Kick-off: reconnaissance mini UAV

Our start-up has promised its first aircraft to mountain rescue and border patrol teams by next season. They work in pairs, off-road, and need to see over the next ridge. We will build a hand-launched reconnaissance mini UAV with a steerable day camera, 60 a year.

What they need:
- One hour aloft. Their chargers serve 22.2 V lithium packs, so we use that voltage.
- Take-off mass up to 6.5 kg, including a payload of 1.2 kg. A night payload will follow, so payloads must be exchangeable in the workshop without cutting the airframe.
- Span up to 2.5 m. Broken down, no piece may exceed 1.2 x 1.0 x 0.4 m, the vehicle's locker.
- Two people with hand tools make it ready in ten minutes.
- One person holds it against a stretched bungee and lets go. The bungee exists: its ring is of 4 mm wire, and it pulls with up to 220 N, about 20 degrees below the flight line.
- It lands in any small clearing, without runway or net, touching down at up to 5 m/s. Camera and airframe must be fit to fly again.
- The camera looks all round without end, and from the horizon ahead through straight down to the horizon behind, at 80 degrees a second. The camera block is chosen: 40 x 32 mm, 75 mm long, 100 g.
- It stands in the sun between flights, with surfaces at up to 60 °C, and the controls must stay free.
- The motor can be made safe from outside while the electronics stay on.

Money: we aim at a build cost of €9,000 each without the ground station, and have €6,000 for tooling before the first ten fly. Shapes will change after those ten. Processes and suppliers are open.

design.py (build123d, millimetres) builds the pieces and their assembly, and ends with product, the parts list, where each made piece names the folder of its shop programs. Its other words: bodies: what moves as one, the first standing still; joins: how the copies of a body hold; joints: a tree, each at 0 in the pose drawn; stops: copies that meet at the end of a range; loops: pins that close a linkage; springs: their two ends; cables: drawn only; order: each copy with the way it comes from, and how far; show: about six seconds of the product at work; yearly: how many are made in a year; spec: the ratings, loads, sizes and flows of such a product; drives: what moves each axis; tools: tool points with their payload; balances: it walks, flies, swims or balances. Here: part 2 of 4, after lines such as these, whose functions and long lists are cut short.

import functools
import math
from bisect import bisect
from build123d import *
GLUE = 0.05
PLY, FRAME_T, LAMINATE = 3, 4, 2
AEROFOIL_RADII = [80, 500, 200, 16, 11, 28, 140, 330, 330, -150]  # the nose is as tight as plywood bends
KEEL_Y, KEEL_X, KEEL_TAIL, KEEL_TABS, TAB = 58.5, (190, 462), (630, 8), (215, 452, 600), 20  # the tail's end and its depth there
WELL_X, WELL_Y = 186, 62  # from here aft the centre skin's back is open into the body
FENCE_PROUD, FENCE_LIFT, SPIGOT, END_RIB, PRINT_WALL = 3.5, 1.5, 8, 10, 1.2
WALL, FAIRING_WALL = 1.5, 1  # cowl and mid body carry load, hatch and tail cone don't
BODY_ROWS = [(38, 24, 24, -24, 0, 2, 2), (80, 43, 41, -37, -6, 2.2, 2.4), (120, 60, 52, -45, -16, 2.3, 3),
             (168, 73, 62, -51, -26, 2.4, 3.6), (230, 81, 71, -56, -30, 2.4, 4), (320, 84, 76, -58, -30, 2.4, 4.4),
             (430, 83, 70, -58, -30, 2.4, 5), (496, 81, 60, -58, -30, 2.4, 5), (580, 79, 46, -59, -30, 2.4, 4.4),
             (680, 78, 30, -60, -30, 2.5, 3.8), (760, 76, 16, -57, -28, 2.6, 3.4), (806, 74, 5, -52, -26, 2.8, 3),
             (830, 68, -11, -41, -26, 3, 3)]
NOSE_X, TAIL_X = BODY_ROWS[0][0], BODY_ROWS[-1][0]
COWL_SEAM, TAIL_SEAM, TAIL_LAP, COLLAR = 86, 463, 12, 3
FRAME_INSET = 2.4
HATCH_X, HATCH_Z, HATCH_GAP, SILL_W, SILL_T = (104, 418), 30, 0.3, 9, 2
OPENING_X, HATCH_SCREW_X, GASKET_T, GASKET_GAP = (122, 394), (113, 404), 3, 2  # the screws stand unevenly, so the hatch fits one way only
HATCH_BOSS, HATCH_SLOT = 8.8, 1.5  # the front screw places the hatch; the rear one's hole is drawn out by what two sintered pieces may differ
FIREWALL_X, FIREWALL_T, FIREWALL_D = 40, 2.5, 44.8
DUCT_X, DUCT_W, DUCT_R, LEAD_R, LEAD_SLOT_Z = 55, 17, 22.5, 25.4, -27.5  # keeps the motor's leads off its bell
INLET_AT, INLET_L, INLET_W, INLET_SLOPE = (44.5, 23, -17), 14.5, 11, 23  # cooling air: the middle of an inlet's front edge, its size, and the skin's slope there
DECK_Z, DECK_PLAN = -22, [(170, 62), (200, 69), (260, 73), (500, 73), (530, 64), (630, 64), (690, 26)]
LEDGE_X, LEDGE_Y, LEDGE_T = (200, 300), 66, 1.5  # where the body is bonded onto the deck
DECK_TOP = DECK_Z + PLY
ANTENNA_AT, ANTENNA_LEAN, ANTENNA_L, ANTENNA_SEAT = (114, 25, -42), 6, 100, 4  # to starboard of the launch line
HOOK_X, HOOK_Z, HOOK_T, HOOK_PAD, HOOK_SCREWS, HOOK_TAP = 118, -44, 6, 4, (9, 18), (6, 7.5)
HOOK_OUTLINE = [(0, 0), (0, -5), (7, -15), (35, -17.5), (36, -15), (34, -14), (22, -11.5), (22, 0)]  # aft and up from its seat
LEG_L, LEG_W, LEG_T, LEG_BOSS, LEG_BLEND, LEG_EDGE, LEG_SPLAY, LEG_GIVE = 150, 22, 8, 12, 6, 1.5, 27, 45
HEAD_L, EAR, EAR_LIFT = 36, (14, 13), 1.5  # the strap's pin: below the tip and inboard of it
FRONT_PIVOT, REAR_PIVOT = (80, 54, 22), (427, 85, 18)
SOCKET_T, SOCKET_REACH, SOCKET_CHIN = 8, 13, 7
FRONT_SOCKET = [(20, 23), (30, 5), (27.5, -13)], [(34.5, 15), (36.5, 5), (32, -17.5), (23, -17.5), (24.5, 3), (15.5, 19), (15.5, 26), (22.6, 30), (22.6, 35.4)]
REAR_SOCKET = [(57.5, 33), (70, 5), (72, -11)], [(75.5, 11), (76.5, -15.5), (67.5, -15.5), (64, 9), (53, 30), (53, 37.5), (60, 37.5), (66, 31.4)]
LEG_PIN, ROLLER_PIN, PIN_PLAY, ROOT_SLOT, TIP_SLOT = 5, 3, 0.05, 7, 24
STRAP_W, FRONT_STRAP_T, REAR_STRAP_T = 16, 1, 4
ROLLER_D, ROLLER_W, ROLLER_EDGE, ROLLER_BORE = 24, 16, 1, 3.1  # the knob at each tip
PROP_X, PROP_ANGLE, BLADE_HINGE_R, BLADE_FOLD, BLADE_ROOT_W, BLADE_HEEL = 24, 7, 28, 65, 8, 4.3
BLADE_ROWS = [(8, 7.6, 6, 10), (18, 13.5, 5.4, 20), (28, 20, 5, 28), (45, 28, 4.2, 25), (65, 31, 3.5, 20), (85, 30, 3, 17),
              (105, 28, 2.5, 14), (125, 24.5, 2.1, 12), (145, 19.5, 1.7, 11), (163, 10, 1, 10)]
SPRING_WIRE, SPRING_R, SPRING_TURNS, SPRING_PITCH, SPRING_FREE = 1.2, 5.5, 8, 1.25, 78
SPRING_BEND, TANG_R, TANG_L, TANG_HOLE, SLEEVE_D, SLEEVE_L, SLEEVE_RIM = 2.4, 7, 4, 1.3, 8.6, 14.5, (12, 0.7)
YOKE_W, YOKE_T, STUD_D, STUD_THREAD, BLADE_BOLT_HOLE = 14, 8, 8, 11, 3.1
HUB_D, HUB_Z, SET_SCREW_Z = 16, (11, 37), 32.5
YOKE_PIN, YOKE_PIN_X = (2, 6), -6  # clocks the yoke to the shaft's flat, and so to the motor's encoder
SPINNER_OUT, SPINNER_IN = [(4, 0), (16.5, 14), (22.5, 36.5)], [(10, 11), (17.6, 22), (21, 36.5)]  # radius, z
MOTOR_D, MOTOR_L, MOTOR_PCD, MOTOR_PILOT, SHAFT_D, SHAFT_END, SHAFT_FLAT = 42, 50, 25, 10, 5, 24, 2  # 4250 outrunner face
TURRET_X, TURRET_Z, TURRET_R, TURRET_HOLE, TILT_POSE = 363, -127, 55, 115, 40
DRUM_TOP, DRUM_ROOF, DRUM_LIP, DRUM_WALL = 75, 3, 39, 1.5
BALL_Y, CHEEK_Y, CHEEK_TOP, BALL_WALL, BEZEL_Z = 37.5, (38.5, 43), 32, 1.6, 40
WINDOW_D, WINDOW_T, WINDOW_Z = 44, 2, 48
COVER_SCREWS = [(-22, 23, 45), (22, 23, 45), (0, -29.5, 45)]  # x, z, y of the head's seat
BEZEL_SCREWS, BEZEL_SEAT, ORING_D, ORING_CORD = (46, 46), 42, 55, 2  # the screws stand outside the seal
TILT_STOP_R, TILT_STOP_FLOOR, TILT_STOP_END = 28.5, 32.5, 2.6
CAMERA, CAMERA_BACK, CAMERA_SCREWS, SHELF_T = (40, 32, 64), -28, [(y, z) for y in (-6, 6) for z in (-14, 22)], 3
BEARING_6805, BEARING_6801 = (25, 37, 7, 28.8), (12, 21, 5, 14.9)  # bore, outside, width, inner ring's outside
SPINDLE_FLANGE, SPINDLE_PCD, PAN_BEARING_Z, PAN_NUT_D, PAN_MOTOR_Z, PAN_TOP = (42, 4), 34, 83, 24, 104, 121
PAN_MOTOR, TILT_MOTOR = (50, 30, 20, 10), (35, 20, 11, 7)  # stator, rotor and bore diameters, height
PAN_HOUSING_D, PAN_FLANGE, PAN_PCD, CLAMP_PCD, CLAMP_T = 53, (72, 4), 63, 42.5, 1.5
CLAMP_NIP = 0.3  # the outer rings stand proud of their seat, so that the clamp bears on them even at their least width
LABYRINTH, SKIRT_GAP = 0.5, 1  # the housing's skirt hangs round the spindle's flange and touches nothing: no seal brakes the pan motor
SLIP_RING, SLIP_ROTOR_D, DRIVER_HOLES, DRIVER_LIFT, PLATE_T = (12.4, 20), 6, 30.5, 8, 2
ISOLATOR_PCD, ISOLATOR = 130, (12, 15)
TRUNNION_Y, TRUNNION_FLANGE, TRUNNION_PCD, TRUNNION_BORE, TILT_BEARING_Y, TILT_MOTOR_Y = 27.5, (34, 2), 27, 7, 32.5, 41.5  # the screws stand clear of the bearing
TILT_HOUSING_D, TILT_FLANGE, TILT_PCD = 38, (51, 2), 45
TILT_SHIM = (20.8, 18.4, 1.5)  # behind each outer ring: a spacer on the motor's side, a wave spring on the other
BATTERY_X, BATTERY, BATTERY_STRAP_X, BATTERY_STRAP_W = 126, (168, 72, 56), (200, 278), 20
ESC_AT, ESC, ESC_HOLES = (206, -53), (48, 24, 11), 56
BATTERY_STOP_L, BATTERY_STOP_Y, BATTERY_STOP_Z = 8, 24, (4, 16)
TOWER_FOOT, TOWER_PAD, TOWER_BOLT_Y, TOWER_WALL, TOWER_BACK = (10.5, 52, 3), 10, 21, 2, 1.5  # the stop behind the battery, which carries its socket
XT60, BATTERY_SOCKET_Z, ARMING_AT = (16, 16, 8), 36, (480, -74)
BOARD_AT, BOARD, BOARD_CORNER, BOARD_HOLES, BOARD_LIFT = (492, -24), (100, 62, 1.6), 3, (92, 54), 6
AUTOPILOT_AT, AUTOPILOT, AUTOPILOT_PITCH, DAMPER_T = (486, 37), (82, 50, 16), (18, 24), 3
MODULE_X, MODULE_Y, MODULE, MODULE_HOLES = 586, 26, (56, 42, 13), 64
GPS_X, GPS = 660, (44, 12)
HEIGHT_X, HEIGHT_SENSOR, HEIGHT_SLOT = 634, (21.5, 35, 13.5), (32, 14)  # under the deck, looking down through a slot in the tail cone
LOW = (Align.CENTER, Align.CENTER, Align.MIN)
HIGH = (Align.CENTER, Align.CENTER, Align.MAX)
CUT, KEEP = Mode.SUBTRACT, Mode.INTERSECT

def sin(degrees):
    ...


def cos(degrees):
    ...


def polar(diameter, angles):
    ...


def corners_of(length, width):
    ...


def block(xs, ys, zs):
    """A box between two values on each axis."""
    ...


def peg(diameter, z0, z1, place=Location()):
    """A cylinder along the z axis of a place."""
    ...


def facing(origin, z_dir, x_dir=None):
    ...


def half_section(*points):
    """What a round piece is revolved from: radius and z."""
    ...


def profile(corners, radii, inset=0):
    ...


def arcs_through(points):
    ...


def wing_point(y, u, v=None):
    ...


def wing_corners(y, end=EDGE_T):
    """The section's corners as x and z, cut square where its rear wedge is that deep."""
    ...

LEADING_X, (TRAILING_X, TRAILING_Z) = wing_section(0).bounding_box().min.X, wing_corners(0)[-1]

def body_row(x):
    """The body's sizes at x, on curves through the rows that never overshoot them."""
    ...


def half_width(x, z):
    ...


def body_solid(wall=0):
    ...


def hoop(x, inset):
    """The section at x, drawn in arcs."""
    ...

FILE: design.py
def hoop_bar(x, inset, x0, x1):
    return Solid.extrude(Plane.YZ.offset(x0) * hoop(x, inset), (x1 - x0, 0, 0))


def sill_plan(xs, inset):
    """The body's plan at the hatch's height, between two stations."""
    side = [(x, half_width(x, HATCH_Z) - inset) for x in (xs[0] + (xs[1] - xs[0]) * k / 8 for k in range(9))]
    other = [(x, -y) for x, y in side[::-1]]
    return Face(Wire([*arcs_through(other), Edge.make_line(other[-1], side[0]), *arcs_through(side), Edge.make_line(side[-1], other[0])]))


def hatch_pegs(diameter, z):
    """From z upward at the hatch's screws: round at the front one, oblong at the rear one."""
    front, rear = HATCH_SCREW_X
    with BuildPart() as part:
        with BuildSketch(Plane.XY.offset(z)):
            with Locations((front, 0)):
                Circle(diameter / 2)
            with Locations((rear, 0)):
                SlotCenterToCenter(HATCH_SLOT, diameter)
        extrude(amount=100 - z)
    return part.solids()


def across(xs, zs=(-100, 100)):
    """A slab right through the body."""
    return block(xs, (-100, 100), zs)


ALONG_X = facing((0, 0, 0), (1, 0, 0), (0, 1, 0))  # a frame's place: its x and y are the aircraft's y and z
FRONT_FRAME_X, REAR_FRAME_X = FRONT_PIVOT[0] + SOCKET_T / 2, REAR_PIVOT[0] + SOCKET_T / 2
FLANGE_Z = HATCH_Z + HATCH_GAP
SILL_Z = FLANGE_Z - GASKET_GAP
HATCH_SEAT_Z = FLANGE_Z + 2
ANTENNA = Pos(ANTENNA_AT) * Rot(0, ANTENNA_LEAN, 0)
TAIL_SCREW_X, TAIL_SCREW_Z, TAIL_INSERT_DEPTH = TAIL_SEAM - TAIL_LAP / 2, -2, 2.8
TAIL_SCREWS = [facing((TAIL_SCREW_X, 0, body_row(TAIL_SEAM)[1] - 1.2), (0, 0, 1)),
               *(facing((TAIL_SCREW_X, side * (half_width(TAIL_SEAM, TAIL_SCREW_Z) - 1.2), TAIL_SCREW_Z), (0, side, 0)) for side in (1, -1))]
HOOK_SEAT_L = HOOK_OUTLINE[-1][0]


def motor_duct():
    """A tunnel along the cowl's floor, under the motor's bell."""
    with BuildPart() as way_through:
        add(block((DUCT_X, FRONT_FRAME_X), (-DUCT_W / 2, DUCT_W / 2), (-100, 0)))
        add(peg(2 * (DUCT_R + PRINT_WALL), 0, FRONT_FRAME_X, ALONG_X), mode=CUT)
    with BuildPart() as part:
        add(block((DUCT_X, FRONT_FRAME_X - 0.2), (-DUCT_W / 2 - PRINT_WALL, DUCT_W / 2 + PRINT_WALL), (-100, 0)))
        add([way_through.part, peg(2 * DUCT_R, 0, FRONT_FRAME_X, ALONG_X)], mode=CUT)
    return part.part


@functools.cache
def body_shell(wall):
    """The whole skin with the seats, sills and bosses that stand on its inside."""
    with BuildPart() as foot:  # the flange that is bonded onto the wing, outside the deck's plan
        extrude(Plane.XZ * profile(wing_corners(0), AEROFOIL_RADII, -GLUE - LEDGE_T), 100, both=True)
        add(across((WELL_X - 6, TAIL_SEAM - TAIL_LAP)), mode=KEEP)
        add(across((REAR_FRAME_X - SOCKET_T - 1, REAR_FRAME_X + FRAME_T + 1)), mode=CUT)
        extrude(Face(Wire.make_polygon([*((x, -y - 1) for x, y in DECK_PLAN), *((x, y + 1) for x, y in DECK_PLAN[::-1])])), 100, both=True, mode=CUT)
    with BuildPart() as fittings:
        add(foot.part)
        add(across((NOSE_X - 1, FIREWALL_X + FIREWALL_T)))
        for x0, x1, x, inset in ((FRONT_FRAME_X - 10, FRONT_FRAME_X, FRONT_FRAME_X, FRAME_INSET + 2),
                                 (FRONT_FRAME_X, FRONT_FRAME_X + FRAME_T, FRONT_FRAME_X, FRAME_INSET),
                                 (FRONT_FRAME_X + FRAME_T, FRONT_FRAME_X + FRAME_T + 1.5, FRONT_FRAME_X, FRAME_INSET + 1.5),
                                 (REAR_FRAME_X, REAR_FRAME_X + FRAME_T, REAR_FRAME_X + FRAME_T, FRAME_INSET),
                                 (TAIL_SEAM - TAIL_LAP - 1, TAIL_SEAM, TAIL_SEAM, COLLAR),
                                 (TAIL_SEAM, TAIL_SEAM + 3, TAIL_SEAM, COLLAR + 1.8)):
            add(across((x0, x1)).cut(hoop_bar(x, inset, x0 - 1, x1 + 1)))
        opening = Solid.extrude(Plane.XY * sill_plan(OPENING_X, SILL_W), (0, 0, 100))
        add([across(HATCH_X, zs).cut(opening) for zs in ((SILL_Z - SILL_T, SILL_Z), (FLANGE_Z, FLANGE_Z + 1.2))])
        add([across((x - wall - HATCH_GAP, x + wall + HATCH_GAP), (SILL_Z - SILL_T, 100)) for x in HATCH_X])
        add([*hatch_pegs(HATCH_BOSS, FLANGE_Z), *(peg(HATCH_BOSS, SILL_Z - 6, SILL_Z, Pos(x, 0)) for x in HATCH_SCREW_X)])
        # The battery's end stops leave a way between them, by which the motor can be changed through the hatch
        add([block((BATTERY_X - BATTERY_STOP_L, BATTERY_X), (side * BATTERY_STOP_Y, side * 100), BATTERY_STOP_Z) for side in (1, -1)])
        add([block(LEDGE_X, (side * LEDGE_Y, side * 100), (DECK_TOP, DECK_TOP + LEDGE_T)) for side in (1, -1)])
        add(motor_duct())
        add(across((TRAILING_X, TRAILING_X + 1.5), (-100, TRAILING_Z)))
        add(peg(13, -20, ANTENNA_SEAT, ANTENNA))
        add(block((HOOK_X - 3, HOOK_X + HOOK_SEAT_L + 3), (-HOOK_T, HOOK_T), (-100, HOOK_Z + HOOK_PAD)))
        add([across((x, x + 2), (-100, HOOK_Z + 9)) for x in (HOOK_X - 3, HOOK_X + HOOK_SEAT_L + 1)])  # floor ribs that spread the launch's pull
    with BuildPart() as saddle:
        with BuildSketch(Plane.XZ):
            add(profile(wing_corners(0), AEROFOIL_RADII, -GLUE / 2))
            Polygon((LEADING_X - 0.1, -100), (TRAILING_X + 0.2, -100), (TRAILING_X + 0.2, TRAILING_Z - 0.2),
                    (LEADING_X - 0.1, wing_point(0, 0).Z), align=None)
        extrude(amount=100, both=True)
    with BuildPart() as part:
        add(body_solid())
        add(body_solid(wall).cut(fittings.part), mode=CUT)
        add(saddle.part, mode=CUT)
    return part.part


def socket_slots(pivot, xs):
    jaw = leg_way(LEG_SPLAY, SOCKET_REACH, -LEG_T / 2).Y
    return [block(xs, (side * (pivot[1] - 32), side * 100), (pivot[2] - SOCKET_CHIN - 0.3, pivot[2] + jaw + 0.3)) for side in (1, -1)]


def inlet(side):
    """Half an ellipse, cut square to the skin so that its lip keeps the wall's whole thickness."""
    x, y, z = INLET_AT
    out, aft = Vector(0, side * y, z).normalized(), Vector(1, 0, 0)
    with BuildPart() as part:
        with BuildSketch(Plane((x, side * y, z), x_dir=aft * cos(INLET_SLOPE) + out * sin(INLET_SLOPE), z_dir=out * cos(INLET_SLOPE) - aft * sin(INLET_SLOPE))):
            Ellipse(INLET_L, INLET_W / 2)
            Rectangle(2 * INLET_L, 2 * INLET_W, align=(Align.MAX, Align.CENTER), mode=CUT)
        extrude(amount=3 * WALL, both=True)
    return part.part


def make_cowl():
    with BuildPart() as part:
        add(body_shell(WALL))
        add(across((0, COWL_SEAM)), mode=KEEP)
        add([peg(FIREWALL_D - 10, 0, FIREWALL_X, ALONG_X), peg(FIREWALL_D + 0.2, FIREWALL_X, FIREWALL_X + FIREWALL_T + 1, ALONG_X)], mode=CUT)
        add(socket_slots(FRONT_PIVOT, (FRONT_FRAME_X - SOCKET_T - 0.3, COWL_SEAM)), mode=CUT)
        add([inlet(side) for side in (1, -1)], mode=CUT)
    return part.part


def make_mid_body():
    with BuildPart() as part:
        add(body_shell(WALL))
        add(across((COWL_SEAM, TAIL_SEAM)), mode=KEEP)
        add(across(HATCH_X, (HATCH_Z, 100)), mode=CUT)
        add([peg(7.6, SILL_Z, FLANGE_Z, Pos(x, 0)) for x in HATCH_SCREW_X])
        add([peg(4, FLANGE_Z - 5.5, FLANGE_Z, Pos(x, 0)) for x in HATCH_SCREW_X], mode=CUT)
        add(socket_slots(REAR_PIVOT, (REAR_FRAME_X - SOCKET_T - 0.3, REAR_FRAME_X)), mode=CUT)
        add([peg(6.6, -10, 10, ANTENNA), peg(11, -10, 0, ANTENNA), peg(11, ANTENNA_SEAT, 15, ANTENNA)], mode=CUT)  # SMA bulkhead hole
        add(block((HOOK_X - 0.2, HOOK_X + HOOK_SEAT_L + 0.2), (-HOOK_T / 2 - 0.2, HOOK_T / 2 + 0.2), (-100, HOOK_Z)), mode=CUT)
        add([peg(3.4, HOOK_Z, HOOK_Z + HOOK_PAD, Pos(HOOK_X + x, 0)) for x in HOOK_SCREWS], mode=CUT)
        add([peg(d, z, 10, place) for place in TAIL_SCREWS for d, z in ((3.4, -6), (6.6, 0))], mode=CUT)
    return part.part


def make_hatch():
    with BuildPart() as part:
        add(body_shell(FAIRING_WALL))
        add(across((HATCH_X[0] + HATCH_GAP, HATCH_X[1] - HATCH_GAP), (FLANGE_Z, 100)), mode=KEEP)
        add([*hatch_pegs(3.4, 0), *hatch_pegs(6.4, HATCH_SEAT_Z)], mode=CUT)
    return part.part


def make_tail_cone():
    with BuildPart() as lip:
        add(hoop_bar(TAIL_SEAM, COLLAR + 0.2, TAIL_SEAM - TAIL_LAP, TAIL_SEAM + 1))
        add(hoop_bar(TAIL_SEAM, COLLAR + 1.6, TAIL_SEAM - TAIL_LAP - 1, TAIL_SEAM + 2), mode=CUT)
        add(across((0, TAIL_X), (-100, TAIL_SCREW_Z - 7)), mode=CUT)
        add([peg(8, -9, -TAIL_INSERT_DEPTH, place) for place in TAIL_SCREWS])
        add([peg(d, z, 5, place) for place in TAIL_SCREWS for d, z in ((4, -10), (5, -TAIL_INSERT_DEPTH))], mode=CUT)
    with BuildPart() as part:
        add(body_shell(FAIRING_WALL))
        add(across((TAIL_SEAM, TAIL_X + 1)), mode=KEEP)
        add(lip.part)
        with Locations((*ARMING_AT, DECK_TOP + XT60[2] / 2)):
            Box(XT60[1] + 1, 30, XT60[2] + 1, mode=CUT)
        with BuildSketch(Plane.XY.offset(-100)):  # the height sensor's view
            with Locations((HEIGHT_X, 0)):
                SlotOverall(*HEIGHT_SLOT, rotation=90)
        extrude(amount=60, mode=CUT)
        with BuildSketch(Plane.YZ.offset(TAIL_X)):  # outlets of the cooling air
            with Locations([(y, BODY_ROWS[-1][4]) for y in (-36, 0, 36)]):
                SlotOverall(28, 9)
        extrude(amount=3, both=True, mode=CUT)
    return part.part


def make_hatch_gasket():
    with BuildPart() as part:
        with BuildSketch():
            add(sill_plan((HATCH_X[0] + 2, HATCH_X[1] - 2), 3))
            add(sill_plan(OPENING_X, SILL_W), mode=CUT)
            with Locations([(x, 0) for x in HATCH_SCREW_X]):
                Circle(4, mode=CUT)
        extrude(amount=GASKET_T)
    return part.part


MOTOR_SCREWS = polar(MOTOR_PCD, (45, 135, 225, 315))


def make_firewall():
    with BuildPart() as part:
        with BuildSketch():
            Circle(FIREWALL_D / 2)
            Circle(MOTOR_PILOT / 2 + 0.1, mode=CUT)
            with Locations(MOTOR_SCREWS):
                Circle(3.4 / 2, mode=CUT)
            with PolarLocations(13.5, 4):
                Circle(3.5, mode=CUT)
        extrude(amount=FIREWALL_T)
    return part.part


def socket_screws(socket):
    return [(side * y, z) for side in (1, -1) for y, z in socket[0]]


def make_front_frame():
    with BuildPart() as part:
        with BuildSketch():
            add(hoop(FRONT_FRAME_X, FRAME_INSET + GLUE / 2))
            Circle(MOTOR_D / 2 + 2, mode=CUT)
            with Locations((0, LEAD_SLOT_Z)):  # the motor's leads pass here, and the cooling air beside them
                SlotOverall(DUCT_W, 5, mode=CUT)
            with Locations([(side * 15, LEAD_SLOT_Z + 1.5) for side in (1, -1)]):
                Circle(4, mode=CUT)
            with Locations(socket_screws(FRONT_SOCKET)):
                Circle(3.4 / 2, mode=CUT)
        extrude(amount=FRAME_T)
    return part.part


FRAME_TAB_Y, FRAME_TAB, FRAME_WINDOW, FRAME_W = 64, 10, 54, 158.6  # narrow enough to pass the body's foot from below
FRAME_WINDOW_Z, FRAME_CORNER = 28, 10


def make_rear_frame():
    """The solid web over its window takes the strap's pull from one leg socket to the other, and its posts the twist of a dragging leg."""
    with BuildPart() as part:
        with BuildSketch():
            add(hoop(REAR_FRAME_X + FRAME_T, FRAME_INSET + GLUE / 2))
            with Locations((0, DECK_TOP)):
                Rectangle(FRAME_W, 100, align=(Align.CENTER, Align.MIN), mode=KEEP)
            with Locations([(side * FRAME_TAB_Y, DECK_TOP) for side in (1, -1)]):
                Rectangle(FRAME_TAB, 2 * PLY - 0.4)
            with Locations((0, FRAME_WINDOW_Z)):
                RectangleRounded(2 * FRAME_WINDOW, 100, FRAME_CORNER, align=(Align.CENTER, Align.MAX), mode=CUT)
            with Locations(socket_screws(REAR_SOCKET)):
                Circle(3.4 / 2, mode=CUT)
        extrude(amount=FRAME_T)
    return part.part


ISOLATORS = polar(ISOLATOR_PCD, (45, 135, 225, 315))
BOARD_POSTS = [(BOARD_AT[0] + x, BOARD_AT[1] + y) for x, y in corners_of(*BOARD_HOLES)]
DECK_BOLTS = [(x + way * pitch / 2, y) for x, y, pitch in ((*ESC_AT, ESC_HOLES), (MODULE_X, MODULE_Y, MODULE_HOLES), (MODULE_X, -MODULE_Y, MODULE_HOLES)) for way in (-1, 1)]
TOWER_X = BATTERY_X + BATTERY[0] + 0.3
TOWER_BOLTS = [(TOWER_X + TOWER_FOOT[0] - 4.5, side * TOWER_BOLT_Y) for side in (1, -1)]
BATTERY_SOCKET_X = TOWER_X + TOWER_BACK + TOWER_WALL + XT60[2] / 2
DECK_WINDOWS = [(234, 0, 102, 48), (*AUTOPILOT_AT, 56, 24), (GPS_X, 0, 28, 28), (BOARD_AT[0], BOARD_AT[1], 80, 44), (MODULE_X, MODULE_Y, 44, 28), (MODULE_X, -MODULE_Y, 44, 28)]


def make_deck():
    with BuildPart() as part:
        with BuildSketch():
            Polygon(*[(x, -y) for x, y in DECK_PLAN], *DECK_PLAN[::-1], align=None)
            with Locations((TURRET_X, 0)):
                Circle(TURRET_HOLE / 2, mode=CUT)
            for x, y, length, width in DECK_WINDOWS:
                with Locations((x, y)):
                    RectangleRounded(length, width, 8, mode=CUT)
            with Locations([(TURRET_X + x, y) for x, y in ISOLATORS] + BOARD_POSTS + DECK_BOLTS + TOWER_BOLTS):
                Circle(3.4 / 2, mode=CUT)
            for side in (1, -1):
                with Locations([(x, side * (KEEL_Y + PLY / 2)) for x in KEEL_TABS]):
                    Rectangle(TAB + 0.2, PLY + 0.2, mode=CUT)
                with Locations((REAR_FRAME_X + FRAME_T / 2, side * FRAME_TAB_Y)):
                    Rectangle(FRAME_T + 0.2, FRAME_TAB + 0.2, mode=CUT)
                with Locations([(x, side * (BATTERY[1] / 2 + 1)) for x in BATTERY_STRAP_X]):
                    Rectangle(BATTERY_STRAP_W + 2, 3, mode=CUT)
        extrude(amount=PLY)
    return part.part


def make_battery_stop():
    """Its low pad takes the battery's 44 N at the launch. Its tower holds the socket mouth up, so that the plug stands above the battery, free to the fingers."""
    length, width, thickness = TOWER_FOOT
    floor, half_l, half_w = BATTERY_SOCKET_Z - XT60[0], XT60[2] / 2 + 0.1, XT60[1] / 2 + 0.1
    xs = (BATTERY_SOCKET_X - half_l, BATTERY_SOCKET_X + half_l)
    with BuildPart() as part:
        add([block((TOWER_X, TOWER_X + length), (-width / 2, width / 2), (DECK_TOP, DECK_TOP + thickness)),
             block((TOWER_X, TOWER_X + TOWER_WALL), (-width / 2, width / 2), (DECK_TOP, DECK_TOP + TOWER_PAD))])
        with BuildSketch(Plane.XZ):
            Polygon((TOWER_X + TOWER_BACK, DECK_TOP), (TOWER_X + length, DECK_TOP), (xs[1] + TOWER_WALL, floor - 2), (xs[1] + TOWER_WALL, BATTERY_SOCKET_Z - 3),
                    (TOWER_X + TOWER_BACK, BATTERY_SOCKET_Z - 3), align=None)
        extrude(amount=half_w + TOWER_WALL, both=True)
        add([block(xs, (-half_w, half_w), (floor, 100)), block((xs[0], xs[1]), (1.5 - half_w, half_w - 1.5), (floor - 3, floor)),
             block((xs[0], xs[1] + 10), (-half_w, half_w), (DECK_TOP + thickness, floor - 2))], mode=CUT)
        add([peg(3.4, DECK_TOP, DECK_TOP + thickness, Pos(bolt)) for bolt in TOWER_BOLTS], mode=CUT)
    return part.part


def make_launch_hook():
    """Its seat in the belly takes the bungee's 220 N. The throat opens aft from 7.5 to 9, so that a ring of 4 mm wire goes on and drops off."""
    with BuildPart() as part:
        with BuildSketch():
            Polygon(*HOOK_OUTLINE, align=None)
        extrude(amount=HOOK_T)
        add([peg(d, 0, depth, Pos(x, 0, HOOK_T / 2) * Rot(90, 0, 0)) for x in HOOK_SCREWS for d, depth in zip((3, 2.5), HOOK_TAP)], mode=CUT)
    return part.part


# ======================================================================== Landing legs


def leg_way(angle, along, outboard=0):
    """A point on a leg that leans outboard by that angle, seen along its pivot."""
    return Vector(along * sin(angle) + outboard * cos(angle), along * cos(angle) - outboard * sin(angle))


def leg_socket(pivot, screws, foot):
    """The leg swings between its two jaws: the strap holds it on the inner one, a landing throws it toward the outer.
    The foot follows the frame's rim, and takes the drag at the leg's tip: 100 N on a rear leg."""
    eye, centre = ROOT_SLOT - 0.6, Vector(pivot[1:])
    inner, outer = ([centre + leg_way(angle, along, side * LEG_T / 2) for along in (math.sqrt(eye ** 2 - LEG_T ** 2 / 4), SOCKET_REACH)]
                    for angle, side in ((LEG_SPLAY, -1), (LEG_SPLAY + LEG_GIVE, 1)))
    with BuildPart() as part:
        with BuildSketch():
            with BuildLine():
                Polyline(*outer, (outer[1].X, centre.Y - 3), centre + Vector(SOCKET_CHIN, -SOCKET_CHIN), *foot[:-1], (foot[-1][0], inner[1].Y), *inner[::-1])
                ThreePointArc(inner[0], centre + leg_way(LEG_SPLAY + LEG_GIVE / 2, eye), outer[0])
            make_face()
            with Locations(centre):
                Circle(LEG_PIN / 2, mode=CUT)
            with Locations(screws):
                Circle(3 / 2, mode=CUT)
        extrude(amount=SOCKET_T, dir=(0, 0, 1))
    return part.part


def make_front_leg_socket():
    return leg_socket(FRONT_PIVOT, *FRONT_SOCKET)


def make_rear_leg_socket():
    return leg_socket(REAR_PIVOT, *REAR_SOCKET)


def leg_outline():
    """Seen along the pivot, with y inboard: a boss, blended into a straight shank, and a head with an ear for the strap."""
    with BuildSketch() as sketch:
        Polygon((LEG_L - HEAD_L, 0), (LEG_L, 0), (LEG_L - EAR[0], EAR[1] + EAR_LIFT), align=None)
        offset(amount=LEG_T / 2)
        Circle(LEG_BOSS / 2)
        with Locations((LEG_L / 2, 0)):
            SlotCenterToCenter(LEG_L, LEG_T)
        fillet([v for v in sketch.vertices() if 0 < v.X < LEG_BOSS / 2 or (0 < v.X < LEG_L - HEAD_L and v.Y > 0)], LEG_BLEND)
    return sketch.face().outer_wire()


TIP_FORK = ROLLER_W + 0.4
LEG_HOLES = {LEG_PIN: [(0, 0), (LEG_L - EAR[0], EAR[1])], ROLLER_PIN: [(LEG_L, 0)]}


def make_leg():
    with BuildPart() as part:
        extrude(Face(leg_outline()), LEG_W / 2, both=True)
        fillet(part.edges().group_by(Axis.Z)[0] + part.edges().group_by(Axis.Z)[-1], LEG_EDGE)
        Box(2 * ROOT_SLOT, 2 * LEG_BOSS, SOCKET_T + 0.2, mode=CUT)
        with Locations((LEG_L, 0)):
            Box(2 * TIP_SLOT, 2 * HEAD_L, TIP_FORK, mode=CUT)
        for diameter, centres in LEG_HOLES.items():
            with Locations(centres):
                Cylinder(diameter / 2, LEG_W, mode=CUT)
    return part.part


def make_roller():
    with BuildPart() as part:
        Cylinder(ROLLER_D / 2, ROLLER_W)
        chamfer(part.edges().filter_by(GeomType.CIRCLE), ROLLER_EDGE)
        Hole(ROLLER_BORE / 2)
    return part.part


def on_leg(pivot, below=0, inboard=0):
    """A point on a starboard leg, measured from its tip."""
    point = leg_way(LEG_SPLAY, LEG_L - below, -inboard)
    return Vector(pivot) + Vector(0, point.X, point.Y)


def strap(pivot, thickness):
    """Polyurethane strap with a moulded eye at each end, as it is stretched between the legs."""
    reach, eye = on_leg(pivot, *EAR).Y, LEG_PIN / 2 + thickness / 2 + 1
    with BuildPart() as part:
        with BuildSketch() as sketch:
            Rectangle(2 * reach, thickness)
            with Locations((-reach, 0), (reach, 0)):
                Circle(eye)
            fillet([v for v in sketch.vertices() if abs(v.X) < reach and abs(v.Y) > thickness / 4], eye)
            with Locations((-reach, 0), (reach, 0)):
                Circle(LEG_PIN / 2, mode=CUT)
        extrude(amount=STRAP_W / 2, both=True)
    return part.part


def make_front_strap():
    return strap(FRONT_PIVOT, FRONT_STRAP_T)


def make_rear_strap():
    return strap(REAR_PIVOT, REAR_STRAP_T)


# ======================================================================== Propeller and motor

PROP = facing((0, 0, 0), (1, 0, 0), (0, cos(PROP_ANGLE), -sin(PROP_ANGLE)))
MOTOR_X = FIREWALL_X + FIREWALL_T
YOKE_Z = (PROP_X - YOKE_T / 2, PROP_X + YOKE_T / 2)
SPINNER_SEAT_Z, SPINNER_BORE, SPINNER_THREAD = 4, 6, 6
SPINNER_SLOT = (YOKE_W + 4, YOKE_Z[0] - 2)  # width, and where it starts
YOKE_PIN_HOLE = YOKE_PIN[1] / 2 + 0.5
TANGS = [(side * (BLADE_HINGE_R - TANG_R), side) for side in (1, -1)]  # x of each tang's hole, and the side of the yoke that it is in


def make_prop_hub():
    """Slips over the motor's 5 mm shaft; its M8 stud carries the yoke, and the spinner's M3 screw."""
    with BuildPart() as part:
        revolve(half_section((0, HUB_Z[0]), (STUD_D / 2 - 0.8, HUB_Z[0]), (STUD_D / 2, HUB_Z[0] + 0.8), (STUD_D / 2, YOKE_Z[1]),
                             (HUB_D / 2, YOKE_Z[1]), (HUB_D / 2, HUB_Z[1]), (0, HUB_Z[1])), Axis.Z)
        add([peg(SHAFT_D, SHAFT_END - 1, HUB_Z[1]), peg(2.5, HUB_Z[0], HUB_Z[1]), peg(3, HUB_Z[0], HUB_Z[0] + SPINNER_THREAD + 1)], mode=CUT)
        add(peg(3, 0, HUB_D, Pos(0, 0, SET_SCREW_Z) * Rot(0, 90, 0)), mode=CUT)
        add(peg(YOKE_PIN[0], YOKE_Z[1], YOKE_Z[1] + YOKE_PIN_HOLE, Pos(YOKE_PIN_X, 0)), mode=CUT)
    return part.part


def make_prop_yoke():
    with BuildPart() as part:
        with BuildSketch(Plane.XZ):
            SlotCenterToCenter(2 * BLADE_HINGE_R, YOKE_T)
            with Locations((-BLADE_HINGE_R, 0), (BLADE_HINGE_R, 0)):
                Circle(BLADE_BOLT_HOLE / 2, mode=CUT)
        extrude(amount=YOKE_W / 2, both=True)
        with Locations((-BLADE_HINGE_R, 0), (BLADE_HINGE_R, 0)):
            Box(2 * BLADE_HEEL, BLADE_ROOT_W + 0.2, 2 * YOKE_T, mode=CUT)
        Cylinder((STUD_D + 0.05) / 2, YOKE_T, mode=CUT)
        add(peg(YOKE_PIN[0] + 0.1, YOKE_T / 2 - YOKE_PIN_HOLE, YOKE_T / 2, Pos(YOKE_PIN_X, 0)), mode=CUT)
        add([peg(TANG_HOLE, -TANG_L - 0.5, 0, facing((x, side * YOKE_W / 2, 0), (0, side, 0))) for x, side in TANGS], mode=CUT)
    return part.part


def make_spring_sleeve():
    """The spring's mandrel, on the blade's bolt, between the yoke and the lock nut."""
    with BuildPart() as part:
        Cylinder(SLEEVE_D / 2, SLEEVE_L, align=LOW)
        with Locations((0, 0, SLEEVE_L)):
            Cylinder(SLEEVE_RIM[0] / 2, SLEEVE_RIM[1], align=HIGH)
            Hole(BLADE_BOLT_HOLE / 2)
    return part.part


def spring_legs():
    """In a blade's x and z: the tang, the points where the wire meets and leaves its coil, and the hook on the blade's back; and the degrees that it winds."""
    radius, width, thickness, pitch = BLADE_ROWS[1]
    tang, hook = Vector(-TANG_R, 0), Vector(radius, math.hypot(width / 2 * sin(pitch), thickness / 2 * cos(pitch)) + SPRING_WIRE / 2 + 0.02)
    first, last = (math.degrees(math.atan2(p.Y, p.X) + way * math.acos(SPRING_R / p.length)) for p, way in ((tang, 1), (hook, -1)))
    return tang, *map(Vector, polar(2 * SPRING_R, (first, last))), hook, (last - first) % 360 + 360 * SPRING_TURNS


COIL_Y = (YOKE_W / 2 + SPRING_BEND, YOKE_W / 2 + SPRING_BEND + SPRING_PITCH * spring_legs()[-1] / 360)


def make_blade_spring():
    """Music wire, in a blade's axes. Its tang stands in the yoke and its hook presses on the blade's back; folding winds it up."""
    tang, first, last, hook, _ = spring_legs()
    with BuildPart() as part:
        add(ring(2 * SPRING_R + SPRING_WIRE, 2 * SPRING_R - SPRING_WIRE, COIL_Y[1] - COIL_Y[0] + SPRING_WIRE).moved(facing((0, COIL_Y[0] - SPRING_WIRE / 2, 0), (0, 1, 0))))
        for end, start, y, tip in ((tang, first, COIL_Y[0], YOKE_W / 2 - TANG_L), (hook, last, COIL_Y[1], 0)):
            with BuildLine() as leg:
                FilletPolyline((end.X, tip, end.Y), (end.X, y, end.Y), (start.X, y, start.Y), radius=SPRING_BEND)
            with BuildSketch(Plane((end.X, tip, end.Y), z_dir=(0, 1, 0))):
                Circle(SPRING_WIRE / 2 - 0.01)
            sweep(path=leg.line)
    return part.part


def make_spinner():
    with BuildPart() as part:
        with BuildSketch(Plane.XZ):
            with BuildLine():
                ThreePointArc(*SPINNER_OUT)
                ThreePointArc(*SPINNER_IN)
                Line(SPINNER_OUT[-1], SPINNER_IN[-1])
                Polyline(SPINNER_IN[0], (1.7, HUB_Z[0]), (1.7, SPINNER_SEAT_Z), (SPINNER_BORE / 2, SPINNER_SEAT_Z), (SPINNER_BORE / 2, 0), SPINNER_OUT[0])
            make_face()
        revolve(axis=Axis.Z)
        add(block((-30, 30), (-SPINNER_SLOT[0] / 2, SPINNER_SLOT[0] / 2), (SPINNER_SLOT[1], 40)), mode=CUT)
    return part.part


def make_blade():
    """Folding carbon blade on an 8 mm root; x is radial from its hinge, z aft. Two heels stop it open and folded.
    Its spring holds it open against the airstream, so that it folds only when its tip is struck."""
    heel = Vector(-BLADE_HEEL * cos(BLADE_FOLD), BLADE_HEEL * sin(BLADE_FOLD))
    with BuildPart() as part:
        for radius, width, thickness, pitch in BLADE_ROWS:
            with BuildSketch(Plane.YZ.offset(radius)):
                Ellipse(width / 2, thickness / 2, rotation=pitch)
        loft()
        with BuildSketch(Plane.XZ):
            with BuildLine():
                RadiusArc((-BLADE_HEEL, 0), heel, BLADE_HEEL)
                Polyline(heel, heel + Vector(sin(BLADE_FOLD), cos(BLADE_FOLD)) * 3.5, (9, 3.5), (9, -3.5), (-BLADE_HEEL, -3.5), (-BLADE_HEEL, 0))
            make_face()
            Circle(BLADE_BOLT_HOLE / 2, mode=CUT)
        extrude(amount=BLADE_ROOT_W / 2, both=True)
    return part.part

def make_motor_stator():
    """Mounting face at z = 0, with its pilot, the windings and the tube that holds the shaft's two bearings."""
    with BuildPart() as part:
        revolve(half_section((SHAFT_D / 2 + 0.03, -2), (MOTOR_PILOT / 2 - 0.5, -2), (MOTOR_PILOT / 2, -1.5), (MOTOR_PILOT / 2, 0),
                             (MOTOR_D / 2 - 2, 0), (MOTOR_D / 2, 2), (MOTOR_D / 2, 8), (7, 8), (7, 11), (17.5, 11),
                             (17.5, MOTOR_L - 7), (7, MOTOR_L - 7), (7, MOTOR_L - 4.1), (SHAFT_D / 2 + 0.03, MOTOR_L - 4.1)), Axis.Z)
        add([peg(3, 0, 6.5, Pos(x, y)) for x, y in MOTOR_SCREWS], mode=CUT)
    return part.part


def make_motor_rotor():
    with BuildPart() as part:
        revolve(half_section((0, SHAFT_END - MOTOR_X), (SHAFT_D / 2 - 0.01, SHAFT_END - MOTOR_X), (SHAFT_D / 2 - 0.01, MOTOR_L - 4), (18, MOTOR_L - 4), (18, 9),
                             (MOTOR_D / 2, 9), (MOTOR_D / 2, MOTOR_L - 3), (MOTOR_D / 2 - 3, MOTOR_L), (0, MOTOR_L)), Axis.Z)
        add(block((SHAFT_FLAT, 5), (-5, 5), (SET_SCREW_Z - MOTOR_X - 3, SET_SCREW_Z - MOTOR_X + 3)), mode=CUT)
        add([peg(7, MOTOR_L - 5, MOTOR_L, Pos(x, y)) for x, y in polar(24, range(0, 360, 60))], mode=CUT)
    return part.part


# ======================================================================== Turret

TURRET = Pos(TURRET_X, 0, TURRET_Z)
BALL = Rot(0, -90 - TILT_POSE, 0)  # the ball's z is the line of sight
SIDES = [facing((0, 0, 0), (0, side, 0), (0, 0, -1)) for side in (1, -1)]  # z outboard along the tilt axis, x down
BALL_SIDES = [facing((0, 0, 0), (0, side, 0), (0, 0, 1)) for side in (1, -1)]
SPINDLE_SCREWS = polar(SPINDLE_PCD, (45, 135, 225, 315))
CLAMP_SCREWS, CLAMP_TAP = polar(CLAMP_PCD, (30, 150, 270)), (6, 7.5)  # depths of thread and drill
PLATE_SCREWS, CAP_SCREWS = polar(PAN_PCD, (45, 135, 225, 315)), polar(PAN_PCD, (90, 270))
SLIP_RING_SCREWS = polar(18, (90, 210, 330))
TRUNNION_SCREWS, HOUSING_SCREWS = polar(TRUNNION_PCD, (0, 120, 240)), polar(TILT_PCD, (60, 180, 300))
PAN_FOOT, PAN_LIP_R = DRUM_TOP + SKIRT_GAP, 17
PAN_SKIRT = (SPINDLE_FLANGE[0] / 2 + LABYRINTH, DRUM_TOP + SPINDLE_FLANGE[1] + LABYRINTH)  # radius and top of its inside
PAN_CLAMP_Z = PAN_BEARING_Z + 2 * BEARING_6805[2]
PAN_STEP_Z = PAN_CLAMP_Z - CLAMP_NIP
PAN_ENCODER_Z, ENCODER_T, AIR_GAP = PAN_MOTOR_Z + PAN_MOTOR[3], 3, 0.3
SPINDLE_TOP, SPINDLE_FLOOR = PAN_ENCODER_Z + ENCODER_T + 1, PAN_TOP - SLIP_RING[1] - 1
SPINDLE_ROOF = SPINDLE_FLOOR - 6
TILT_END = TILT_MOTOR_Y + TILT_MOTOR[3]
TILT_SEAT_D, TRUNNION_D = BEARING_6801[1] + 0.01, BEARING_6801[0] + 0.005  # H7 and k5: the outer ring slides, the inner one is pressed
TILT_SHIM_Y = TILT_BEARING_Y + BEARING_6801[2]
BALL_RECESS_D, BALL_HUB_Y, BALL_MOUTH, BALL_RIM, PILOT_DEPTH = 44, 21, 53, 3.5, 5.2

# Radius and z of the turned pieces, outside and inside, from one end to the other
PAN_HOUSING_OUT = [(23.5, PAN_FOOT), (24, PAN_FOOT + 0.5), (24, PAN_CLAMP_Z - 4), (PAN_HOUSING_D / 2, PAN_CLAMP_Z - 1),
                   (PAN_HOUSING_D / 2, PAN_TOP - PAN_FLANGE[1]), (PAN_FLANGE[0] / 2, PAN_TOP - PAN_FLANGE[1]), (PAN_FLANGE[0] / 2, PAN_TOP)]
PAN_HOUSING_IN = [(PAN_MOTOR[0] / 2 + 0.55, PAN_TOP), (PAN_MOTOR[0] / 2 + 0.05, PAN_TOP - 0.5), (PAN_MOTOR[0] / 2 + 0.05, PAN_MOTOR_Z), (24.25, PAN_MOTOR_Z), (24.25, PAN_STEP_Z),
                  (BEARING_6805[1] / 2 + 0.4, PAN_STEP_Z), (BEARING_6805[1] / 2, PAN_STEP_Z - 0.4), (BEARING_6805[1] / 2, PAN_BEARING_Z), (PAN_LIP_R, PAN_BEARING_Z), (PAN_LIP_R, PAN_SKIRT[1])]
PAN_SKIRT_IN = [PAN_SKIRT, (PAN_SKIRT[0], PAN_FOOT)]
SPINDLE_RELIEF = (11.2, PAN_CLAMP_Z - 0.5, PAN_CLAMP_Z + 1.5)  # radius, from, to
SPINDLE_OUT = [(PAN_MOTOR[2] / 2 - 0.53, SPINDLE_TOP), (PAN_MOTOR[2] / 2 - 0.03, SPINDLE_TOP - 0.5), (PAN_MOTOR[2] / 2 - 0.03, PAN_MOTOR_Z), (PAN_NUT_D / 2 - 0.7, PAN_MOTOR_Z),
               (PAN_NUT_D / 2, PAN_MOTOR_Z - 0.7), (PAN_NUT_D / 2, SPINDLE_RELIEF[1]), (BEARING_6805[0] / 2, SPINDLE_RELIEF[1] - 0.5), (BEARING_6805[0] / 2, PAN_BEARING_Z),
               (14, PAN_BEARING_Z), (14, DRUM_TOP + SPINDLE_FLANGE[1]), (SPINDLE_FLANGE[0] / 2, DRUM_TOP + SPINDLE_FLANGE[1]), (SPINDLE_FLANGE[0] / 2, DRUM_TOP)]
SPINDLE_PILOT, SPINDLE_BORES = (16, DRUM_ROOF), (14, 6.1, 12)
TILT_HOUSING_OUT = [(TILT_HOUSING_D / 2 - 0.5, TILT_BEARING_Y), (TILT_HOUSING_D / 2, TILT_BEARING_Y + 0.5), (TILT_HOUSING_D / 2, CHEEK_Y[1]), (TILT_FLANGE[0] / 2, CHEEK_Y[1]),
                    (TILT_FLANGE[0] / 2, CHEEK_Y[1] + TILT_FLANGE[1]), (TILT_HOUSING_D / 2, CHEEK_Y[1] + TILT_FLANGE[1]), (TILT_HOUSING_D / 2, TILT_END)]
TILT_HOUSING_IN = [(TILT_MOTOR[0] / 2 + 0.35, TILT_END), (TILT_MOTOR[0] / 2 + 0.05, TILT_END - 0.3), (TILT_MOTOR[0] / 2 + 0.05, TILT_MOTOR_Y), (16, TILT_MOTOR_Y), (16, TILT_MOTOR_Y - 1),
                   (9, TILT_MOTOR_Y - 1), (9, TILT_SHIM_Y + TILT_SHIM[2]), (TILT_SEAT_D / 2, TILT_SHIM_Y + TILT_SHIM[2]),
                   (TILT_SEAT_D / 2, TILT_BEARING_Y + 0.3), (BEARING_6801[1] / 2 + 0.3, TILT_BEARING_Y)]
TRUNNION_OUT = [(TILT_MOTOR[2] / 2 - 0.33, TILT_END), (TILT_MOTOR[2] / 2 - 0.03, TILT_END - 0.3), (TILT_MOTOR[2] / 2 - 0.03, TILT_MOTOR_Y), (BEARING_6801[0] / 2 - 0.2, TILT_MOTOR_Y),
                (TRUNNION_D / 2, TILT_MOTOR_Y - 0.5), (TRUNNION_D / 2, TILT_BEARING_Y), (7.25, TILT_BEARING_Y), (7.25, TRUNNION_Y + TRUNNION_FLANGE[1]),
                (TRUNNION_FLANGE[0] / 2, TRUNNION_Y + TRUNNION_FLANGE[1]), (TRUNNION_FLANGE[0] / 2, TRUNNION_Y)]
TRUNNION_PILOT = (11, 3)


def capsule(radius, top):
    """The turret's outer form: a drum that ends in a half ball."""
    with BuildPart() as part:
        with BuildSketch(Plane.XZ):
            with BuildLine():
                RadiusArc((radius, 0), (0, -radius), radius)
                Polyline((0, -radius), (0, top), (radius, top), (radius, 0))
            make_face()
        revolve(axis=Axis.Z)
    return part.part


def cover_screw(x, z, y, side=1):
    return facing((x, side * y, z), (0, side, 0))


def make_turret_drum():
    """The pan yoke: a closed drum with a cheek on each side of the ball."""
    with BuildPart() as room:
        add(peg(2 * (TURRET_R - DRUM_WALL), CHEEK_TOP - 1, DRUM_TOP - DRUM_ROOF))
        add(block((-60, 60), (-CHEEK_Y[1], CHEEK_Y[1]), (0, DRUM_LIP + DRUM_WALL)), mode=CUT)
    with BuildPart() as part:
        add(capsule(TURRET_R, DRUM_TOP))
        add(room.part, mode=CUT)
        add(block((-60, 60), (-CHEEK_Y[0], CHEEK_Y[0]), (-60, DRUM_LIP)), mode=CUT)
        add(Solid.make_sphere(TURRET_R + 1).intersect(block((-60, 60), (-CHEEK_Y[0], CHEEK_Y[0]), (0, 60))), mode=CUT)
        add([block((-60, 60), (side * CHEEK_Y[1], side * 60), (-60, CHEEK_TOP)) for side in (1, -1)], mode=CUT)
        add([peg(TILT_HOUSING_D + 0.2, 0, 60, side) for side in SIDES], mode=CUT)
        add([peg(1.8, CHEEK_Y[0], 60, side * Pos(x, y)) for side in SIDES for x, y in HOUSING_SCREWS], mode=CUT)
        add([peg(1.8, 0, 10, cover_screw(x, z, CHEEK_Y[0], side)) for side in (1, -1) for x, z, _ in COVER_SCREWS], mode=CUT)
        add(peg(1.8, 0, 10, cover_screw(0, TILT_STOP_R, CHEEK_Y[0])), mode=CUT)
        add([peg(SPINDLE_PILOT[0] + 0.2, 60, DRUM_TOP), *(peg(3.4, 60, DRUM_TOP, Pos(x, y)) for x, y in SPINDLE_SCREWS)], mode=CUT)
    return part.part


def make_cheek_cover():
    with BuildPart() as room:
        add(capsule(TURRET_R - DRUM_WALL, DRUM_TOP))
        add([peg(6.8, -10, 20, cover_screw(*screw)) for screw in COVER_SCREWS], mode=CUT)
    with BuildPart() as part:
        add(capsule(TURRET_R, CHEEK_TOP - 0.2))
        add(room.part, mode=CUT)
        add(block((-60, 60), (CHEEK_Y[1], 60), (-60, 60)), mode=KEEP)
        add([peg(d, z, 20, cover_screw(*screw)) for screw in COVER_SCREWS for d, z in ((2.4, -10), (4.6, 0))], mode=CUT)
    return part.part


def stop_groove(wall=0):
    """Half a turn and 3 degrees each way for the tilt stop screw, so that no hand can wind up the camera's cable."""
    with BuildPart() as part:
        add(peg(2 * (TILT_STOP_R + 2.5 + wall), TILT_STOP_FLOOR - wall, 60, BALL_SIDES[0]))
        add(block((-60, 60), (0, 60), (-60, TILT_STOP_END + wall)), mode=KEEP)
    return part.part


def make_ball_shell():
    """All its screw holes are blind, and the trunnions' flanges are bedded in sealant."""
    with BuildPart() as room:
        Sphere(TURRET_R - BALL_WALL)
        add(block((-60, 60), (BALL_WALL - BALL_Y, BALL_Y - BALL_WALL), (-60, BEZEL_Z - BALL_RIM)), mode=KEEP)
        add([peg(BALL_RECESS_D + 2 * BALL_WALL, TRUNNION_Y - BALL_WALL, 60, side) for side in BALL_SIDES], mode=CUT)
        add([peg(TRUNNION_FLANGE[0], BALL_HUB_Y, 60, side) for side in BALL_SIDES], mode=CUT)
        add([peg(6, BEZEL_Z - PILOT_DEPTH - 1.3, BEZEL_Z, Pos(x, y)) for x, y in corners_of(*BEZEL_SCREWS)], mode=CUT)
        add(stop_groove(BALL_WALL), mode=CUT)
    with BuildPart() as part:
        Sphere(TURRET_R)
        add(block((-60, 60), (-BALL_Y, BALL_Y), (-60, BEZEL_Z)), mode=KEEP)
        add([room.part, stop_groove()], mode=CUT)
        add(peg(BALL_MOUTH, BEZEL_Z - BALL_RIM - 1, BEZEL_Z), mode=CUT)
        add(ring(ORING_D + 2 * ORING_CORD + 1, ORING_D - 0.2, 0.75 * ORING_CORD).moved(Pos(0, 0, BEZEL_Z - 0.75 * ORING_CORD)), mode=CUT)
        add([peg(1.8, BEZEL_Z - PILOT_DEPTH, BEZEL_Z, Pos(x, y)) for x, y in corners_of(*BEZEL_SCREWS)], mode=CUT)
        for side in BALL_SIDES:
            add([peg(BALL_RECESS_D, TRUNNION_Y, 60, side), peg(TRUNNION_PILOT[0] + 0.2, 0, 60, side)], mode=CUT)
            add([peg(1.8, TRUNNION_Y - PILOT_DEPTH, 60, side * Pos(x, y)) for x, y in TRUNNION_SCREWS], mode=CUT)
    return part.part


CAMERA_SCREW_PLACES = [facing((CAMERA[0] / 2 + SHELF_T, y, z), (1, 0, 0)) for y, z in CAMERA_SCREWS]


def make_ball_bezel():
    """Holds the window, and the camera on a shelf behind it."""
    with BuildPart() as part:
        Sphere(TURRET_R)
        add(peg(73.5, BEZEL_Z, WINDOW_Z + WINDOW_T - 0.4), mode=KEEP)
        add(block((CAMERA[0] / 2, CAMERA[0] / 2 + SHELF_T), (-10, 10), (-20, BEZEL_Z + 1)))
        add([peg(WINDOW_D + 0.2, WINDOW_Z, 60), peg(WINDOW_D - 6, BEZEL_Z, 60)], mode=CUT)
        add([peg(d, z, 60, Pos(x, y)) for x, y in corners_of(*BEZEL_SCREWS) for d, z in ((2.4, BEZEL_Z), (4.6, BEZEL_SEAT))], mode=CUT)
        add([peg(2.4, -SHELF_T, 0, place) for place in CAMERA_SCREW_PLACES], mode=CUT)
    return part.part


def make_camera():
    with BuildPart() as part:
        with Locations((0, 0, CAMERA_BACK)):
            Box(*CAMERA, align=LOW)
        fillet(part.edges().filter_by(Axis.Z), 3)
        add(peg(30, 0, WINDOW_Z - 1.5))
        add(peg(25, WINDOW_Z - 4, WINDOW_Z), mode=CUT)
        add([peg(2, -SHELF_T - 4.5, 0, place) for place in CAMERA_SCREW_PLACES], mode=CUT)
    return part.part


def make_pan_housing():
    """Seats for two 6805 bearings and the 50 mm stator."""
    with BuildPart() as part:
        revolve(half_section(*PAN_HOUSING_OUT, *PAN_HOUSING_IN, *PAN_SKIRT_IN), Axis.Z)
        add([peg(3, PAN_TOP - PAN_FLANGE[1], PAN_TOP, Pos(x, y)) for x, y in PLATE_SCREWS + CAP_SCREWS], mode=CUT)
        add([peg(d, PAN_STEP_Z - depth, PAN_STEP_Z, Pos(x, y)) for x, y in CLAMP_SCREWS for d, depth in zip((2.5, 2.05), CLAMP_TAP)], mode=CUT)
    return part.part


def pilot_points(diameter, length, face, lead_in=0.4):
    """Radius and z along a spigot that stands down from a face."""
    return [(diameter / 2, face), (diameter / 2, face - length + lead_in), (diameter / 2 - lead_in, face - length)]


def make_pan_spindle():
    radius, low, high = SPINDLE_RELIEF
    pilot = pilot_points(*SPINDLE_PILOT, DRUM_TOP)
    with BuildPart() as part:
        revolve(half_section((0, SPINDLE_TOP), *SPINDLE_OUT, *pilot, (0, pilot[-1][1])), Axis.Z)
        add(ring(40, 2 * radius, high - low).moved(Pos(0, 0, low)), mode=CUT)
        add([peg(SPINDLE_BORES[0], SPINDLE_FLOOR, SPINDLE_TOP), peg(SPINDLE_BORES[1], 0, SPINDLE_TOP), peg(SPINDLE_BORES[2], 0, SPINDLE_ROOF)], mode=CUT)
        add([peg(3, DRUM_TOP, DRUM_TOP + SPINDLE_FLANGE[1], Pos(x, y)) for x, y in SPINDLE_SCREWS], mode=CUT)
    return part.part


def make_tilt_housing():
    """Seats for a 6801 bearing and for the 35 mm stator or encoder."""
    with BuildPart() as part:
        revolve(half_section(*TILT_HOUSING_OUT, *TILT_HOUSING_IN), Axis.Z)
        add([peg(2.4, CHEEK_Y[1], TILT_END, Pos(x, y)) for x, y in HOUSING_SCREWS], mode=CUT)
    return part.part


def make_trunnion():
    pilot = pilot_points(*TRUNNION_PILOT, TRUNNION_Y)
    with BuildPart() as part:
        revolve(half_section((TRUNNION_BORE / 2, TILT_END), *TRUNNION_OUT, *pilot, (TRUNNION_BORE / 2, pilot[-1][1])), Axis.Z)
        add([peg(2.4, TRUNNION_Y, TILT_BEARING_Y, Pos(x, y)) for x, y in TRUNNION_SCREWS], mode=CUT)
    return part.part


def make_bearing_clamp():
    with BuildPart() as part:
        with BuildSketch():
            Circle(24.1)
            Circle(17, mode=CUT)
            with Locations(CLAMP_SCREWS):
                Circle(2.7 / 2, mode=CUT)
        extrude(amount=CLAMP_T)
    return part.part


def make_bearing_spacer():
    return ring(*TILT_SHIM)


def make_wave_spring():
    """Preloads both tilt bearings, and takes up the 0.6 by which the sintered drum and ball may differ."""
    return ring(*TILT_SHIM)


STATOR_LEAD_AT, ENCODER_LEAD_AT, BUSH_D = (-20, 0), (16, 0), 5


def make_turret_cap():
    with BuildPart() as part:
        with BuildSketch():
            Circle(PAN_FLANGE[0] / 2)
            Circle(SLIP_RING[0] / 2 + 0.15, mode=CUT)
            with Locations(PLATE_SCREWS + CAP_SCREWS):
                Circle(3.4 / 2, mode=CUT)
            with Locations(corners_of(DRIVER_HOLES, DRIVER_HOLES) + SLIP_RING_SCREWS):
                Circle(2 / 2, mode=CUT)
            with Locations(STATOR_LEAD_AT, ENCODER_LEAD_AT):
                Circle(BUSH_D / 2, mode=CUT)
        extrude(amount=PLATE_T)
    return part.part


def bush(hole, length, bore):
    """A rubber bush that is 0.2 tight in its hole; its collar stands on z = 0."""
    with BuildPart() as part:
        revolve(half_section((bore / 2, -length), (hole / 2 + 0.1, -length), (hole / 2 + 0.1, 0), (hole / 2 + 1, 0), (hole / 2 + 1, 0.8), (bore / 2, 0.8)), Axis.Z)
    return part.part


def make_turret_plate():
    """The payload's mount: any turret with this flange hangs on four screws, which are reached through the hatch."""
    with BuildPart() as part:
        with BuildSketch():
            Circle(PAN_FLANGE[0] / 2 + 4)
            for angle in (45, 135):
                SlotCenterToCenter(ISOLATOR_PCD, 16, rotation=angle)
            Circle(PAN_HOUSING_D / 2 + 0.5, mode=CUT)
            with Locations(PLATE_SCREWS + ISOLATORS):
                Circle(3.4 / 2, mode=CUT)
            with Locations(CAP_SCREWS):  # the cap's screw heads clock the turret here
                Circle(3, mode=CUT)
        extrude(amount=PLATE_T)
    return part.part


def make_ring_nut():
    """M24 x 1, with four notches for a pin spanner. It bears on the inner ring only."""
    with BuildPart() as part:
        add(ring(BEARING_6805[3] - 0.2, PAN_NUT_D, 5))
        with Locations((0, 0, 5)), PolarLocations(PAN_NUT_D / 2 + 2, 4):
            Box(2, 3, 2, align=HIGH, mode=CUT)
    return part.part


def stator(motor):
    return ring(motor[0], motor[1] + 2 * AIR_GAP, motor[3])


def rotor(motor):
    return ring(*motor[1:])


def encoder_ring(motor):
    return ring(motor[1] - 1, motor[2], ENCODER_T)


def make_pan_encoder_head():
    with BuildPart() as part:
        add(ring(PAN_MOTOR[0], PAN_MOTOR[1] + 1, ENCODER_T))
        add(block((0, 30), (-12, 12), (0, ENCODER_T)), mode=KEEP)
    return part.part


def make_tilt_encoder_head():
    return ring(TILT_MOTOR[0], TILT_MOTOR[1] + 1, ENCODER_T)


def bearing_rings(bore, outside, width, between):
    """The inner ring with its row of balls, and the outer ring with their groove."""
    with BuildPart() as balls:
        with Locations((0, 0, width / 2)):
            Torus(between / 2, width / 5)
    return ring(between, bore, width) + balls.part, ring(outside, between, width) - balls.part


def make_slip_ring_body():
    with BuildPart() as part:
        add([peg(SLIP_RING[0], -SLIP_RING[1] - PLATE_T, 0), peg(24, 0, 1.5)])
        add(peg(SLIP_ROTOR_D + 0.1, -SLIP_RING[1] - PLATE_T, -4), mode=CUT)
        add([peg(2.3, 0, 1.5, Pos(x, y)) for x, y in SLIP_RING_SCREWS], mode=CUT)
    return part.part


def make_slip_ring_rotor():
    with BuildPart() as part:
        add(peg(SLIP_ROTOR_D, -SLIP_RING[1] - PLATE_T - 7, -4.1))
    return part.part


def make_turret_driver():
    with BuildPart() as part:
        with BuildSketch():
            RectangleRounded(36, 36, 2.5)
            with Locations(corners_of(DRIVER_HOLES, DRIVER_HOLES)):
                Circle(2.2 / 2, mode=CUT)
        extrude(amount=1.6)
        add([block((-8, 2), (-5, 5), (1.6, 3)), block((10, 18), (-9, 9), (1.6, 6.5))])
        add([block((-6, 6), (side * 10, side * 16), (1.6, 3)) for side in (1, -1)])
    return part.part


# ======================================================================== Bought units and standard parts


def ring(outside, bore, height):
    with BuildPart() as part:
        Cylinder(outside / 2, height, align=LOW)
        Cylinder(bore / 2, height, align=LOW, mode=CUT)
    return part.part


def disc(diameter, height, edge=0):
    with BuildPart() as part:
        Cylinder(diameter / 2, height, align=LOW)
        if edge:
            fillet(part.edges().sort_by(Axis.Z)[-1], edge)
    return part.part


def case(size, edge):
    with BuildPart() as part:
        Box(*size, align=LOW)
        fillet(part.edges().filter_by(Axis.X), edge)
    return part.part


def flanged_case(size, pitch):
    """A finned metal case with a lug at each end."""
    with BuildPart() as part:
        with BuildSketch():
            SlotCenterToCenter(pitch, 9)
            with Locations((-pitch / 2, 0), (pitch / 2, 0)):
                Circle(3.4 / 2, mode=CUT)
        extrude(amount=2)
        Box(*size, align=LOW)
        with Locations((0, 0, size[2])), GridLocations(0, 4, 1, size[1] // 4 - 1):
            Box(size[0], 2, 2, align=HIGH, mode=CUT)
    return part.part


def make_autopilot():
    with BuildPart() as part:
        with BuildSketch():
            RectangleRounded(*AUTOPILOT[:2], 6)
        extrude(amount=AUTOPILOT[2])
        chamfer(part.edges().group_by(Axis.Z)[-1], 1.5)
        with Locations((0, 0, AUTOPILOT[2])), GridLocations(*AUTOPILOT_PITCH, 4, 2):
            Box(10, 5, 4, align=HIGH, mode=CUT)
    return part.part


def make_height_sensor():
    """Its two lenses look along z."""
    with BuildPart() as part:
        Box(*HEIGHT_SENSOR, align=LOW)
        fillet(part.edges().filter_by(Axis.Z), 2)
        with Locations((0, -10, HEIGHT_SENSOR[2]), (0, 10, HEIGHT_SENSOR[2])):
            Cylinder(5, 1, align=HIGH, mode=CUT)
    return part.part


def make_autopilot_damper():
    with BuildPart() as part:
        with BuildSketch():
            RectangleRounded(AUTOPILOT[0] - 4, AUTOPILOT[1] - 4, 4)
            RectangleRounded(AUTOPILOT[0] - 24, AUTOPILOT[1] - 24, 4, mode=CUT)
        extrude(amount=DAMPER_T)
    return part.part


def make_power_board():
    with BuildPart() as part:
        with BuildSketch():
            RectangleRounded(*BOARD[:2], BOARD_CORNER)
            with Locations(corners_of(*BOARD_HOLES)):
                Circle(3.2 / 2, mode=CUT)
        extrude(amount=BOARD[2])
    return part.part


def make_battery_strap():
    height = BATTERY[2] + PLY
    with BuildPart() as part:
        with BuildSketch(Plane.YZ):
            with Locations((0, height / 2)):
                RectangleRounded(BATTERY[1] + 2, height + 2, 1.2)
                RectangleRounded(BATTERY[1], height, 0.2, mode=CUT)
        extrude(amount=BATTERY_STRAP_W / 2, both=True)
    return part.part
